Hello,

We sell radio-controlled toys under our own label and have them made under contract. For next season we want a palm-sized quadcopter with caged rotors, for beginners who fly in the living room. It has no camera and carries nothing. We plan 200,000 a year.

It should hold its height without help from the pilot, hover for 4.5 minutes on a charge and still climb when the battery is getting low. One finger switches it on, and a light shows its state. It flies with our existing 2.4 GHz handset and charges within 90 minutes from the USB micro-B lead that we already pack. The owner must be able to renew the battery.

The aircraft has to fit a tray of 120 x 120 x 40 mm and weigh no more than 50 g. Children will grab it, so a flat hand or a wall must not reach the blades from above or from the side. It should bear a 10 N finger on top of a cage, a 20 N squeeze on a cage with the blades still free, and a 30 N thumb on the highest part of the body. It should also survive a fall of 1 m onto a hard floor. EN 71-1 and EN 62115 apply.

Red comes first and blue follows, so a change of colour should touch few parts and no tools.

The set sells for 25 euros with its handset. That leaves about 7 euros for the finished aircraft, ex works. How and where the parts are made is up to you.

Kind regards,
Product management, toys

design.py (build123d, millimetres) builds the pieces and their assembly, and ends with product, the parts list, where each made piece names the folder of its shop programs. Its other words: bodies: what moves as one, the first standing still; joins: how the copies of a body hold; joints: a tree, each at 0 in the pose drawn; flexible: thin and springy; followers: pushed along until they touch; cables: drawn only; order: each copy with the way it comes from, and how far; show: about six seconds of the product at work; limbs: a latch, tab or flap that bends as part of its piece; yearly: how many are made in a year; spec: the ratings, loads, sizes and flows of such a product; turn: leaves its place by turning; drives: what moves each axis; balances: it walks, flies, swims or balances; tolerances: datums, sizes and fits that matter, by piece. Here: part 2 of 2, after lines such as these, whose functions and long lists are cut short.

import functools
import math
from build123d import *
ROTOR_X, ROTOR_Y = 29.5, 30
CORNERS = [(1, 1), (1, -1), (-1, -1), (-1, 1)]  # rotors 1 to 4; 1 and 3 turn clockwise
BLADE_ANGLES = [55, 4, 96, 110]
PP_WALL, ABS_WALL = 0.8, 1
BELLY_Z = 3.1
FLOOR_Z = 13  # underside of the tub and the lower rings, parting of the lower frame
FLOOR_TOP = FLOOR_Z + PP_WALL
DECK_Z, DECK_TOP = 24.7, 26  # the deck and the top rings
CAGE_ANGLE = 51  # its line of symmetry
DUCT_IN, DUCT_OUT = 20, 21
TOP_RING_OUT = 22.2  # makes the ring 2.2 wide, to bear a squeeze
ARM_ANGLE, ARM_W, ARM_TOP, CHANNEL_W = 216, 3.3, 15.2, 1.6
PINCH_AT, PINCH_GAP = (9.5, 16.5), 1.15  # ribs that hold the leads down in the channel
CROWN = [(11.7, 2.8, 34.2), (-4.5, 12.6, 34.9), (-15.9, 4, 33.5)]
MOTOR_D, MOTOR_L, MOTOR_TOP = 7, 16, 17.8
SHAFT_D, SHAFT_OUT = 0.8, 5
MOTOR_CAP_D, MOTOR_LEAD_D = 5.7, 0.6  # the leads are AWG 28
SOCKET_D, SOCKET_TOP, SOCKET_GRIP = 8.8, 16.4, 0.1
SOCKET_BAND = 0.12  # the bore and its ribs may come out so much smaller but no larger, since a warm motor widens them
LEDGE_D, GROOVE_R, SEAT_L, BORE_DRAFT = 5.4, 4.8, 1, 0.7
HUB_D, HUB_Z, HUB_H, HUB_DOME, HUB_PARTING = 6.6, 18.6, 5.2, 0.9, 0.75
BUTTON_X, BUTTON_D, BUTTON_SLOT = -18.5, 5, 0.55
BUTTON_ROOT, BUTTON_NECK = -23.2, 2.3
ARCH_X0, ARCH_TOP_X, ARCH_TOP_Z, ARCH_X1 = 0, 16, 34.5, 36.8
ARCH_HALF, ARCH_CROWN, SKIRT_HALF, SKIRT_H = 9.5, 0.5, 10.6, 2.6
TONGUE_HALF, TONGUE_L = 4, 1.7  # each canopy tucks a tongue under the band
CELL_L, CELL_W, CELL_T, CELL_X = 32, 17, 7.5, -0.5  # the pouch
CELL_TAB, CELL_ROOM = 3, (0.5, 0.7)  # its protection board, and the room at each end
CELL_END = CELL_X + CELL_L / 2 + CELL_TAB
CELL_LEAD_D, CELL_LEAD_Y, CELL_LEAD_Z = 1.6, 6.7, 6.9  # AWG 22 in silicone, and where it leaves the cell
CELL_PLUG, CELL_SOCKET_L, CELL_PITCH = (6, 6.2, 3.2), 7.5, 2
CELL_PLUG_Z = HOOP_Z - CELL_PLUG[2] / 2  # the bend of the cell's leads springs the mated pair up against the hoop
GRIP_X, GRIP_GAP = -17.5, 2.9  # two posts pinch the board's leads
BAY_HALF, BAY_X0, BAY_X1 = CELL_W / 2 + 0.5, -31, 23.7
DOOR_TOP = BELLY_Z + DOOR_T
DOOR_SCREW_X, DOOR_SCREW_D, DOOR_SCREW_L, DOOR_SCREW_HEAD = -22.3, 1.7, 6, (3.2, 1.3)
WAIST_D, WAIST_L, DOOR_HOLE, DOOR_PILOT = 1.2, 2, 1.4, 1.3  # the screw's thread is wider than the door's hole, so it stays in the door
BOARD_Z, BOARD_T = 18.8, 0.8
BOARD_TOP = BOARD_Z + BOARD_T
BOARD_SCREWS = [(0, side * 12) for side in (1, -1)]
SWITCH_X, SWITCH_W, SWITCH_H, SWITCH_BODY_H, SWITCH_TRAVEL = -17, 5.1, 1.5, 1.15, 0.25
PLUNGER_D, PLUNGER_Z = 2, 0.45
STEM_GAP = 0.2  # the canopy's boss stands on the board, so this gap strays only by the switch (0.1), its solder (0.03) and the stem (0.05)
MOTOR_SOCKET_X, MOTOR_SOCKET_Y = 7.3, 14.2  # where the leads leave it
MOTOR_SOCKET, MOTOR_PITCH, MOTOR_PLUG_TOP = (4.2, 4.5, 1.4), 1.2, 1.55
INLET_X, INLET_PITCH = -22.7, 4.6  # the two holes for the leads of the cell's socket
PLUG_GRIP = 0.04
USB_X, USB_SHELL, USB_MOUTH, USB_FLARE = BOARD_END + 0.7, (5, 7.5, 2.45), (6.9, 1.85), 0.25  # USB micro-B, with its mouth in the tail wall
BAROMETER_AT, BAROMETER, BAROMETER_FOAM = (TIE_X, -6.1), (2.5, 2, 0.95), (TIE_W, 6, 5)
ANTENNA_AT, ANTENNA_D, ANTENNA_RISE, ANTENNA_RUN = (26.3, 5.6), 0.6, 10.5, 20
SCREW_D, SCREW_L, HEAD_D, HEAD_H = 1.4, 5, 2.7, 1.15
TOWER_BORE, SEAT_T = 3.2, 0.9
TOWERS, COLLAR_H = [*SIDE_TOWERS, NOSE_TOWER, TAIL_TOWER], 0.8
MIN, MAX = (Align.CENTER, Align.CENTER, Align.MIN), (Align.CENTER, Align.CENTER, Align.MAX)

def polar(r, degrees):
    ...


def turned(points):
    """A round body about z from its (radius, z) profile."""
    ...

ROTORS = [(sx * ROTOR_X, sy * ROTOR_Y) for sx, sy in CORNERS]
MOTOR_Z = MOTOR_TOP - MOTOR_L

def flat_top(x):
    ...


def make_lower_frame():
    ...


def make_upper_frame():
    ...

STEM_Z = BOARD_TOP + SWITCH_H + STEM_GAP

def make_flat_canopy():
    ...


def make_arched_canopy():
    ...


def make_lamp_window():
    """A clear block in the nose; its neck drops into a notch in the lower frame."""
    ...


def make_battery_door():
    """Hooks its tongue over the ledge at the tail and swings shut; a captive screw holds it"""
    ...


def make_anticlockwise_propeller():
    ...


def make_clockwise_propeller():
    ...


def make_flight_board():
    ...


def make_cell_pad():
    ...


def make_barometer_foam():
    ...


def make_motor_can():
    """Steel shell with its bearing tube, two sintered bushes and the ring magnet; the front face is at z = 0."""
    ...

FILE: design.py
def make_motor_brush_cap():
    r = MOTOR_CAP_D / 2
    with BuildPart() as cap:
        add(turned([(0, -MOTOR_L + 0.1), (r, -MOTOR_L + 0.1), (r, -MOTOR_L + 2.4), (r - 0.7, -MOTOR_L + 2.4), (r - 0.7, -MOTOR_L + 1), (0, -MOTOR_L + 1)]))
        with Locations((0, 0.8, -MOTOR_L + 1.8), (0, -0.8, -MOTOR_L + 1.8)):  # brushes
            Box(2 * r - 1, 0.1, 0.6)
    return cap.part


def make_motor_rotor():
    """Shaft, commutator and cup winding."""
    r = SHAFT_D / 2
    with BuildPart() as rotor:
        add(turned([(0, SHAFT_OUT), (r - 0.1, SHAFT_OUT), (r, SHAFT_OUT - 0.2), (r, -12), (2.5, -12), (2.5, -1), (2.85, -1), (2.85, -12.9), (0.7, -12.9),
                    (0.7, -MOTOR_L + 1.3), (r, -MOTOR_L + 1.3), (r, -MOTOR_L + 1.05), (0, -MOTOR_L + 1.05)]))
    return rotor.part


def make_motor_socket():
    """Two-pole 1.2 mm header that takes its plug from above; the leads leave at y = 0, toward +y."""
    w, l, h = MOTOR_SOCKET
    with BuildPart() as socket:
        with Locations((0, -l / 2)):
            Box(w, l, h, align=MIN)
        with Locations((0, -l / 2 + 0.4, 0.3)):
            Box(w - 1, l - 0.4, h, align=MIN, mode=Mode.SUBTRACT)
        with Locations((0, -1.5, 0.3)):  # keyways
            Box(w + 1, 1, h, align=MIN, mode=Mode.SUBTRACT)
    return socket.part


def make_motor_plug():
    w, l, _ = MOTOR_SOCKET
    with BuildPart() as plug:
        with Locations((0, -(l - 0.7) / 2, MOTOR_PLUG_TOP)):
            Box(w - 1 + PLUG_GRIP, l - 0.7, MOTOR_PLUG_TOP - 0.3, align=MAX)
        with Locations((0, -1.5, MOTOR_PLUG_TOP)):  # keys
            Box(w, 0.9, 0.9, align=MAX)
    return plug.part


def plug_nose(grow):
    """The keyed nose of the cell's plug, which points to -x from x = 0."""
    _, w, h = CELL_PLUG
    with BuildPart() as nose:
        with BuildSketch(Plane.YZ) as section:
            Rectangle(w - 1.2 + grow, h - 1 + grow)
            chamfer(section.vertices().group_by(Axis.Y)[-1], 0.6)
        extrude(amount=-4)
    return nose.part


def make_cell_socket():
    """Two-pole 2.0 mm socket on the board's leads; its mouth lies at x = 0 and faces +x."""
    _, w, h = CELL_PLUG
    with BuildPart() as socket:
        with Locations((-CELL_SOCKET_L / 2, 0)):
            Box(CELL_SOCKET_L, w, h)
        fillet(socket.edges().filter_by(Axis.X), 0.5)
        add(plug_nose(0), mode=Mode.SUBTRACT)
    return socket.part


def make_cell_plug():
    with BuildPart() as plug:
        with Locations((CELL_PLUG[0] / 2, 0)):
            Box(*CELL_PLUG)
        fillet(plug.edges().filter_by(Axis.X), 0.5)
        add(plug_nose(PLUG_GRIP))
    return plug.part


def make_charge_socket():
    """USB micro-B receptacle; its mouth lies at x = 0 and faces +x."""
    l, w, h = USB_SHELL
    with BuildPart() as socket:
        with BuildSketch(Plane.YZ) as shell:
            with Locations((0, h / 2)):
                Rectangle(w, h)
            chamfer(shell.vertices().group_by(Axis.Y)[0], 0.9)
        extrude(amount=-l)
        with Locations((-0.2, 0, h / 2)):  # flared lips
            Box(0.4, w - 2, h + 2 * USB_FLARE)
        with Locations((-0.2, 0, h - 0.9)):
            Box(0.4, w + 2 * USB_FLARE, 1)
        with BuildSketch(Plane.YZ) as mouth:
            with Locations((0, h / 2)):
                Rectangle(*USB_MOUTH)
            chamfer(mouth.vertices().group_by(Axis.Y)[0], 0.75)
        extrude(amount=-3.6, mode=Mode.SUBTRACT)
        with Locations((-2.3, 0, h / 2 + 0.35)):  # tongue
            Box(2.8, 5, 0.6)
    return socket.part


def make_switch_body():
    """Low tactile switch, with its terminals at +x and -x."""
    with BuildPart() as body:
        Box(SWITCH_W, SWITCH_W, SWITCH_BODY_H, align=MIN)
        with Locations((0, 0, PLUNGER_Z - SWITCH_TRAVEL)):
            Cylinder(PLUNGER_D / 2 + 0.05, SWITCH_H, align=MIN, mode=Mode.SUBTRACT)
        with GridLocations(SWITCH_W + 0.6, 3.7, 2, 2):
            Box(0.8, 0.5, 0.15, align=MIN)
    return body.part


def make_switch_plunger():
    with BuildPart() as plunger:
        with Locations((0, 0, SWITCH_H)):
            Cylinder(PLUNGER_D / 2, SWITCH_H - PLUNGER_Z, align=MAX)
        chamfer(plunger.edges().sort_by(Axis.Z)[-1], 0.1)
    return plunger.part


def make_barometer():
    with BuildPart() as sensor:
        Box(*BAROMETER, align=MIN)
        with Locations((-0.6, 0.4, BAROMETER[2])):  # port
            Cylinder(0.13, 0.3, mode=Mode.SUBTRACT)
    return sensor.part


def make_antenna():
    """A quarter wave of wire that rises from the board and runs forward under the arched canopy."""
    with BuildPart() as wire:
        with BuildLine(Plane.XZ):
            FilletPolyline((0, 0), (0, ANTENNA_RISE), (-ANTENNA_RUN, ANTENNA_RISE), radius=2)
        with BuildSketch():
            Circle(ANTENNA_D / 2)
        sweep()
    return wire.part


def make_cell():
    """Foil pouch about the origin, with its protection board under tape at +x."""
    with BuildPart() as cell:
        Box(CELL_L, CELL_W, CELL_T, align=MIN)
        fillet(cell.edges().filter_by(Axis.X), 1.8)
        fillet(cell.faces().sort_by(Axis.X)[0].edges(), 0.8)
        with Locations(((CELL_L + CELL_TAB) / 2, 0, 0.5)):
            Box(CELL_TAB, CELL_W - 1.5, CELL_T - 2.2, align=MIN)
    return cell.part


def make_screw():
    r, head = SCREW_D / 2, HEAD_D / 2
    with BuildPart() as screw:
        add(turned([(0, -SCREW_L), (0.15, -SCREW_L), (r, -SCREW_L + 1.1), (r, 0), (head, 0), (head, 0.65), (head - 0.4, HEAD_H), (0, HEAD_H)]))
        with Locations((0, 0, HEAD_H)), PolarLocations(0, 2, 0, 180):  # cross recess
            Box(1.5, 0.35, 1.4, mode=Mode.SUBTRACT)
    return screw.part


def make_door_screw():
    """Captive: a plain waist lies between its head and its thread."""
    r, waist, (head_d, head_h) = DOOR_SCREW_D / 2, WAIST_D / 2, DOOR_SCREW_HEAD
    with BuildPart() as screw:
        add(turned([(0, -DOOR_SCREW_L), (0.3, -DOOR_SCREW_L), (r, -DOOR_SCREW_L + 0.8), (r, -WAIST_L), (waist, -WAIST_L), (waist, 0),
                    (head_d / 2, 0), (head_d / 2, head_h - 0.5), (head_d / 2 - 0.5, head_h), (0, head_h)]))
        with Locations((0, 0, head_h)), PolarLocations(0, 2, 0, 180):  # cross recess
            Box(1.8, 0.4, 1.6, mode=Mode.SUBTRACT)
    return screw.part


# ---------------------------------------------------------------- places

MOTOR_PLACES = [Location((x, y, MOTOR_TOP)) for x, y in ROTORS]
PROPELLER_PLACES = [Location((x, y, HUB_Z), (0, 0, angle)) for (x, y), angle in zip(ROTORS, BLADE_ANGLES)]
SOCKET_PLACES = [Location((sx * MOTOR_SOCKET_X, sy * MOTOR_SOCKET_Y, BOARD_TOP), (0, 0, 0 if sy > 0 else 180)) for sx, sy in CORNERS]
SWITCH_PLACE = Location((SWITCH_X, 0, BOARD_TOP), (0, 0, 90))
CELL_PLUG_X = CELL_END - CELL_PLUG[0]  # where plug and socket meet
CELL_PLUG_PLACE = Location((CELL_PLUG_X, 0, CELL_PLUG_Z))
SCREW_PLACES = [*[Location((x, y, BOARD_TOP)) for x, y in BOARD_SCREWS],
                *[Location((x, y, z - SEAT_T), (180, 0, 0)) for x, y, z in TOWERS]]

if __name__ == "__main__":
    can, cap, rotor, screw = make_motor_can(), make_motor_brush_cap(), make_motor_rotor(), make_screw()
    clockwise, anticlockwise = make_clockwise_propeller(), make_anticlockwise_propeller()
    socket, plug = make_motor_socket(), make_motor_plug()
    assembly = Compound(children=[
        Location() * make_lower_frame(),  # Lower frame-1
        Location() * make_upper_frame(),  # Upper frame-1
        Location() * make_flat_canopy(),  # Flat canopy-1
        Location() * make_arched_canopy(),  # Arched canopy-1
        Location() * make_lamp_window(),  # Lamp window-1
        Location() * make_battery_door(),  # Battery door-1
        *[place * clockwise for place in PROPELLER_PLACES[0::2]],  # Clockwise propeller
        *[place * anticlockwise for place in PROPELLER_PLACES[1::2]],  # Anticlockwise propeller
        *[place * can for place in MOTOR_PLACES[0::2]],  # Clockwise motor can
        *[place * cap for place in MOTOR_PLACES[0::2]],  # Clockwise motor brush cap
        *[place * rotor for place in MOTOR_PLACES[0::2]],  # Clockwise motor rotor
        *[place * can for place in MOTOR_PLACES[1::2]],  # Anticlockwise motor can
        *[place * cap for place in MOTOR_PLACES[1::2]],  # Anticlockwise motor brush cap
        *[place * rotor for place in MOTOR_PLACES[1::2]],  # Anticlockwise motor rotor
        Location((0, 0, BOARD_Z)) * make_flight_board(),  # Flight board-1
        *[place * socket for place in SOCKET_PLACES],  # Motor socket
        *[place * plug for place in SOCKET_PLACES],  # Motor plug
        CELL_PLUG_PLACE * make_cell_socket(),  # Cell socket-1
        CELL_PLUG_PLACE * make_cell_plug(),  # Cell plug-1
        Location((USB_X, 0, BOARD_TOP)) * make_charge_socket(),  # Charge socket-1
        SWITCH_PLACE * make_switch_body(),  # Switch body-1
        SWITCH_PLACE * make_switch_plunger(),  # Switch plunger-1
        Location((*ANTENNA_AT, BOARD_TOP)) * make_antenna(),  # Antenna-1
        Location((*BAROMETER_AT, BOARD_TOP)) * make_barometer(),  # Barometer-1
        Location((*BAROMETER_AT, DECK_Z), (180, 0, 0)) * make_barometer_foam(),  # Barometer foam-1
        Location((CELL_X, 0, FLOOR_Z - CELL_T)) * make_cell(),  # Cell-1
        Location((CELL_X, 0, DOOR_TOP)) * make_cell_pad(),  # Cell pad-1
        *[place * screw for place in SCREW_PLACES],  # Screw
        Location((DOOR_SCREW_X, 0, BELLY_Z), (180, 0, 0)) * make_door_screw(),  # Door screw-1
    ])

# Supply: the cell gives 3.7 V, 3.4 A in hover and 5.8 A at full thrust (it bears 7.5 A), through its protection board, the 9 A plug and AWG 22 leads to J1 of the flight board.
# Rail VBAT, 3.7 V, 7.5 A: the lamp, and motors 1 to 4 on J2 to J5, switched by Q1 to Q4 (CSD17313Q2, 5 A), each over its own 3 A plug and AWG 28 leads.
# A motor draws 1.0 A in hover, 1.45 A at full thrust and 3.9 A at the instant it is blocked. The controller reads each motor's shunt (R21 to R24): within 2 ms
# it holds a motor to 3 A and the four to 7.5 A, and after 0.2 s of a blocked rotor it stops them all, by when that winding is 10 K warmer.
# Rail +3V0, 3.0 V, 40 mA, from regulator U1, which the button wakes and the controller holds on: controller U2, gyro U3, barometer U4 and radio U5, all on the board.
# Rail VUSB, 5 V, 0.25 A, from the socket in the tail (J6): charger U6 with its thermistor fills the cell in its shut bay, and lights the lamp meanwhile.
# The button's switch carries only its wake signal. With the logic off the gates are pulled down, and the motors stand. There are no brakes and no encoders.
LEAD_COLOURS = [("red", "blue"), ("white", "black")]  # plus and minus of the clockwise motors, then of the anticlockwise


def motor_lead(sx, sy, side, colour):
    """From the brush cap up the socket's groove, along the arm's channel and round to the plug; side 1 ends nearer the middle."""
    out, beside = Vector(*polar(1, ARM_ANGLE)), Vector(*polar(side * MOTOR_LEAD_D / 2, ARM_ANGLE + 90))
    axis, up, run = Vector(ROTOR_X, ROTOR_Y) + beside, Vector(0, 0, 1), FLOOR_TOP + 0.45
    mouth = Vector(MOTOR_SOCKET_X - side * MOTOR_PITCH / 2, MOTOR_SOCKET_Y, BOARD_TOP + MOTOR_PLUG_TOP - 0.6)
    way = [(axis + out * 0.9 + up * (MOTOR_Z + 0.1), out * 0.4 - up), (axis + out * 2.5 + up * 0.75, out), (axis + out * 4.25 + up * (MOTOR_Z + 0.7), up),
           (axis + out * 4.25 + up * (run - 1.3), up), (axis + out * 6.1 + up * (run + 0.5), out), *[(axis + out * r + up * run, out) for r in (*PINCH_AT, DUCT_OUT + 0.5)],
           (Vector(mouth.X, 18, run + 0.8), Vector(-0.4, 1, 0.3)), (Vector(mouth.X - 0.3, 21, (run + mouth.Z) / 2 + 0.4), up),
           (mouth + Vector(0, 3.8, 0), Vector(0, -1, 0)), (mouth, Vector(0, -1, 0))]
    return {"d": MOTOR_LEAD_D, "finish": f"{colour} pvc", "through": [["frame", *[[round(sx * v.X, 2), round(sy * v.Y, 2), round(v.Z, 2)] for v in (p, d.normalized())]] for p, d in way]}


def power_lead(way, colour):
    return {"d": CELL_LEAD_D, "finish": f"{colour} silicone", "through": [["frame", [round(v, 2) for v in point], [round(v, 2) for v in heading.normalized()]] for point, heading in way]}


def cell_lead(side, colour):
    """Half a turn from the cell's protection board up into its plug; side 1 is plus."""
    start, end, aft = Vector(CELL_END, side * CELL_LEAD_Y, CELL_LEAD_Z), Vector(CELL_END, side * CELL_PITCH / 2, CELL_PLUG_Z), Vector(1, 0, 0)
    return power_lead([(start, aft), ((start + end) / 2 + aft * (end - start).length / 2, end - start), (end, -aft)], colour)


def board_lead(side, colour):
    """From the cell's socket along the hatch, between the two posts and up into the board. Its 21 mm in the hatch let socket and plug come out of the bay into the fingers."""
    fore = Vector(-1, 0, 0)
    socket, grip = Vector(CELL_PLUG_X - CELL_SOCKET_L, side * CELL_PITCH / 2, CELL_PLUG_Z), Vector(GRIP_X, side * CELL_LEAD_D / 2, FLOOR_TOP + CELL_LEAD_D / 2)
    hole = Vector(INLET_X, side * INLET_PITCH / 2, BOARD_Z)
    return power_lead([(socket, fore), (grip, fore), (hole, Vector(-0.15, side * 0.3, 1))], colour)


MOTOR = "coreless motor 7 x 16, shaft 0.8, 3.7 V, 0.8 ohm, 63000 rpm"  # the fast winding that so small a propeller needs
HANDS = {"Clockwise": f"{MOTOR}, clockwise, red and blue leads", "Anticlockwise": f"{MOTOR}, anticlockwise, white and black leads"}
SWITCH = "tactile switch TS-1187A type, 5.1 x 5.1 x 1.5, surface mount, 1.6 N"
PROPELLERS, CANS, CAPS, ARMATURES = [[f"{hand} {part}-{n}" for n in (1, 2) for hand in HANDS] for part in ("propeller", "motor can", "motor brush cap", "motor rotor")]
NUMBERS = (1, 2, 3, 4)
UP, DOWN = [0, 0, 1], [0, 0, -1]
BUTTON_SWING = round(math.degrees((STEM_GAP + SWITCH_TRAVEL) / (SWITCH_X - BUTTON_ROOT)), 1)


def on_cage(out, z):
    """A point on the line of symmetry of the first cage."""
    x, y = polar(out, CAGE_ANGLE)
    return [ROTOR_X + x, ROTOR_Y + y, z]


def spin(turns):
    return {f"rotor {n}": 360 * turns * (-1) ** n for n in NUMBERS}


product = {
    "name": "Mini caged quadcopter drone (toy)",
    "yearly": 200000,
    "pieces": {
        "Lower frame": {"folder": "lower_frame", "material": "PP", "finish": "#1c1d20 plastic"},
        "Upper frame": {"folder": "upper_frame", "material": "PC/ABS", "finish": "#1c1d20 plastic"},
        "Flat canopy": {"folder": "flat_canopy", "material": "ABS", "finish": "#e8202c plastic"},
        "Arched canopy": {"folder": "arched_canopy", "material": "ABS", "finish": "#e8202c plastic"},
        "Lamp window": {"folder": "lamp_window", "material": "PC", "finish": "clear"},
        "Battery door": {"folder": "battery_door", "material": "ABS", "finish": "#1c1d20 plastic"},
        "Clockwise propeller": {"folder": "clockwise_propeller", "material": "PP", "finish": "#e8283a plastic"},
        "Anticlockwise propeller": {"folder": "anticlockwise_propeller", "material": "PP", "finish": "#e8283a plastic"},
        "Flight board": {"folder": "flight_board", "material": "FR4", "finish": "green"},
        "Cell pad": {"folder": "cell_pad", "material": "foam", "finish": "black foam"},
        "Barometer foam": {"folder": "barometer_foam", "material": "foam", "finish": "black foam"},  # open-cell, so that air reaches the port
        **{f"{hand} motor can": {"bought": name, "material": "steel, nickel plated", "finish": "nickel", "grams": 2.05} for hand, name in HANDS.items()},
        **{f"{hand} motor brush cap": {"bought": name, "material": "pa6", "finish": "white plastic", "grams": 0.1} for hand, name in HANDS.items()},
        **{f"{hand} motor rotor": {"bought": name, "material": "stainless steel and copper", "finish": "copper", "grams": 0.4} for hand, name in HANDS.items()},
        "Motor socket": {"bought": "wire-to-board socket, Pico-EZmate 78171 type, 2 poles, 1.2 mm pitch, top entry, 3 A", "material": "pa6", "finish": "black plastic", "grams": 0.03},
        "Motor plug": {"bought": "crimp plug, Pico-EZmate 78172 type, 2 poles, 1.2 mm pitch, keyed, 3 A on AWG 28", "material": "pa6", "finish": "black plastic", "grams": 0.03},
        "Cell socket": {"bought": "battery socket BT2.0 on 32 mm AWG 22 leads, 2 poles, 1.0 mm solid pins, 9 A", "material": "pa6", "finish": "white plastic", "grams": 0.15},
        "Cell plug": {"bought": "battery plug BT2.0, 2 poles, 2.0 mm pitch, keyed, 9 A", "material": "pa6", "finish": "white plastic", "grams": 0.12},
        "Charge socket": {"bought": "USB micro-B receptacle, Molex 105017 type, with through-hole legs, 1.8 A", "material": "stainless steel shell, plastic tongue", "finish": "nickel", "grams": 0.2},
        "Switch body": {"bought": SWITCH, "material": "pa6", "finish": "black plastic", "grams": 0.07},
        "Switch plunger": {"bought": SWITCH, "material": "brass", "finish": "brass", "grams": 0.02},
        "Barometer": {"bought": "pressure sensor BMP280, 2.5 x 2", "material": "stainless steel lid on laminate", "finish": "nickel", "grams": 0.01},
        "Antenna": {"bought": "antenna wire 2.4 GHz, 0.6 x 31, insulated", "material": "copper wire in pvc", "finish": "white pvc", "grams": 0.03, "flexible": True},
        "Cell": {"bought": "lithium polymer pouch cell 751732, 3.7 V, 0.3 Ah, 25 C, 35 long with its protection board", "material": "foil pouch, lithium polymer", "finish": "silver foil", "grams": 8},
        "Screw": {"bought": "TAPPING 1.4x5"},
        "Door screw": {"bought": "captive tapping screw for plastics 1.7 x 6, waisted, cross recess", "material": "steel", "finish": "zinc steel", "grams": 0.14,
                       "threads": [{"male": True, "d": DOOR_SCREW_D, "pitch": -0.6, "from": [0, 0, -WAIST_L], "to": [0, 0, -DOOR_SCREW_L]}]},
    },
    "bodies": {"frame": ["Lower frame-1"], **{f"rotor {n}": [ARMATURES[n - 1], PROPELLERS[n - 1]] for n in NUMBERS}, "plunger": ["Switch plunger-1"]},
    "joins": [
        ["Upper frame-1", "Lower frame-1", "press"],
        *[[can, "Lower frame-1", how] for can in CANS for how in ("press", "snap")],
        *[[propeller, armature, "press"] for propeller, armature in zip(PROPELLERS, ARMATURES)],
        *[[f"Motor socket-{n}", "Flight board-1", "solder"] for n in NUMBERS],
        *[[f"Motor plug-{n}", f"Motor socket-{n}", "press"] for n in NUMBERS],  # plugs hold by friction and come out by hand
        *[[part, "Flight board-1", "solder"] for part in ("Charge socket-1", "Switch body-1", "Barometer-1", "Antenna-1")],
        ["Cell plug-1", "Cell socket-1", "press"],  # pulled only to renew the cell
        ["Barometer foam-1", "Upper frame-1", "glue"],  # its self-adhesive face sticks under the cross bar, and its dry face closes round the sensor
        ["Cell pad-1", "Battery door-1", "glue"],  # self-adhesive
    ],
    "joints": [
        *[{"name": f"rotor {n}", "type": "hinge", "on": "frame", "moves": f"rotor {n}", "at": [*ROTORS[n - 1], MOTOR_TOP], "axis": UP} for n in NUMBERS],
        {"name": "switch", "type": "slide", "on": "frame", "moves": "plunger", "at": [SWITCH_X, 0, BOARD_TOP + SWITCH_H], "axis": DOWN, "range": [0, SWITCH_TRAVEL]},
    ],
    # The whole tongue bends; its box takes in the neck, the stem and the middle strip of the round pad
    "limbs": [{"name": "button", "of": "Flat canopy-1", "at": [BUTTON_ROOT, 0, flat_top(BUTTON_ROOT) - ABS_WALL / 2], "axis": [0, 1, 0], "range": [0, BUTTON_SWING],
               "box": [[BUTTON_ROOT, -BUTTON_NECK / 2 - 0.3, STEM_Z - 0.1], [BUTTON_X + BUTTON_D / 2 + 0.1, BUTTON_NECK / 2 + 0.3, flat_top(BUTTON_X + BUTTON_D)]]}],
    "followers": [{"joint": "switch", "between": ["Switch plunger-1", "button"], "toward": -1}],
    # Direct drive, 0.56 mN m per A and 0.1 A idle: 0.52 mN m at 27,000 rpm in hover, 2.2 blocked; 0.73 mN m at 32,000 rpm lift 15.5 g a rotor.
    # That takes 1.4 A and 3.1 V, and cell, protection board and leads (0.09 ohm) leave 3.2 V of 3.7: 1.4 times the weight, and 1.2 with hot windings at 3.5 V.
    "drives": [{"joint": f"rotor {n}", "by": [CANS[n - 1], ARMATURES[n - 1]], "rated": 0.0006, "peak": 0.0022, "speed": 192000, "brake": False} for n in NUMBERS],
    "balances": True,
    "tolerances": {"Lower frame": {"features": [{"at": [x, y, MOTOR_Z + SEAT_L / 2], "d": MOTOR_D - SOCKET_GRIP, "size": [-SOCKET_BAND, 0]} for x, y in ROTORS]}},
    "cables": [*[motor_lead(sx, sy, side, colour) for k, (sx, sy) in enumerate(CORNERS) for side, colour in zip((-sx * sy, sx * sy), LEAD_COLOURS[k % 2])],
               *[lead(side, colour) for lead in (cell_lead, board_lead) for side, colour in ((1, "red"), (-1, "black"))]],
    "order": [
        {"put": ["Lower frame-1"]},
        *[{"put": list(motor), "from": UP, "travel": 30} for motor in zip(CANS, CAPS, ARMATURES)],
        {"group": "board", "steps": [
            {"put": ["Flight board-1"]},
            {"put": ["Barometer-1", "Charge socket-1", *[f"Motor socket-{n}" for n in NUMBERS]], "from": UP, "travel": 10},
            {"put": ["Switch body-1", "Switch plunger-1"], "from": UP, "travel": 10},
            {"put": ["Antenna-1"], "from": UP, "travel": 15}]},
        {"put": ["@board"], "from": UP, "travel": 25},
        {"put": ["Screw-1", "Screw-2"], "from": UP, "travel": 20},
        {"put": [f"Motor plug-{n}" for n in NUMBERS], "from": UP, "travel": 15},
        {"put": PROPELLERS, "from": UP, "travel": 15},
        {"put": ["Lamp window-1"], "from": UP, "travel": 15},
        {"group": "top", "steps": [{"put": ["Upper frame-1"]}, {"put": ["Barometer foam-1"], "from": DOWN, "travel": 10}]},
        {"put": ["@top"], "from": UP, "travel": 20},
        {"put": ["Screw-3", "Screw-4"], "from": DOWN, "travel": 30},
        {"put": ["Flat canopy-1"], "path": [[-TONGUE_L - 0.3, 0, 0], [0, 0, 20]]},
        {"put": ["Arched canopy-1"], "path": [[TONGUE_L + 0.3, 0, 0.45], [0, 0, 20]]},
        {"put": ["Screw-5", "Screw-6"], "from": DOWN, "travel": 35},
        {"group": "plugs", "steps": [{"put": ["Cell socket-1"]}, {"put": ["Cell plug-1"], "from": [1, 0, 0], "travel": 8}]},
        {"put": ["@plugs"], "from": DOWN, "travel": 25},
        {"put": ["Cell-1"], "from": DOWN, "travel": 20},
        {"group": "door", "steps": [{"put": ["Battery door-1"]}, {"put": ["Cell pad-1"], "from": UP, "travel": 10}]},
        {"put": ["@door"], "turn": {"at": [BAY_X1, 0, BELLY_Z + PP_WALL + 0.05], "axis": [0, -1, 0], "angle": 12}, "path": [[-2.2, 0, -0.45], [0, 0, -15]]},
        {"put": ["Door screw-1"], "from": DOWN, "travel": 10},
    ],
    "show": [
        {"move": {"button": BUTTON_SWING}, "seconds": 0.4},
        {"move": {"button": 0}, "light": True, "seconds": 0.4},
        {"move": spin(2), "seconds": 1.6},
        {"move": spin(14), "seconds": 3.6, "steady": True},
    ],
    # There is no payload. The loads are brief ones: a finger on a crown, a grip on a cage (all put on its top ring) and a thumb on the arched canopy
    "spec": {"grams": 44, "volts": 3.7, "watts": 12.6, "run_hours": 0.075, "drop_mm": 1000, "use": "toy",
             "loads": [{"on": "Upper frame-1", "newtons": 10, "way": DOWN, "at": on_cage(CROWN[1][0], CROWN[1][2])},
                       {"on": "Upper frame-1", "newtons": 20, "way": [*polar(-1, CAGE_ANGLE), 0], "at": on_cage(TOP_RING_OUT, DECK_TOP - 0.5)},
                       {"on": "Arched canopy-1", "newtons": 30, "way": DOWN, "at": [ARCH_TOP_X, 0, ARCH_TOP_Z + ARCH_CROWN]}]},
}
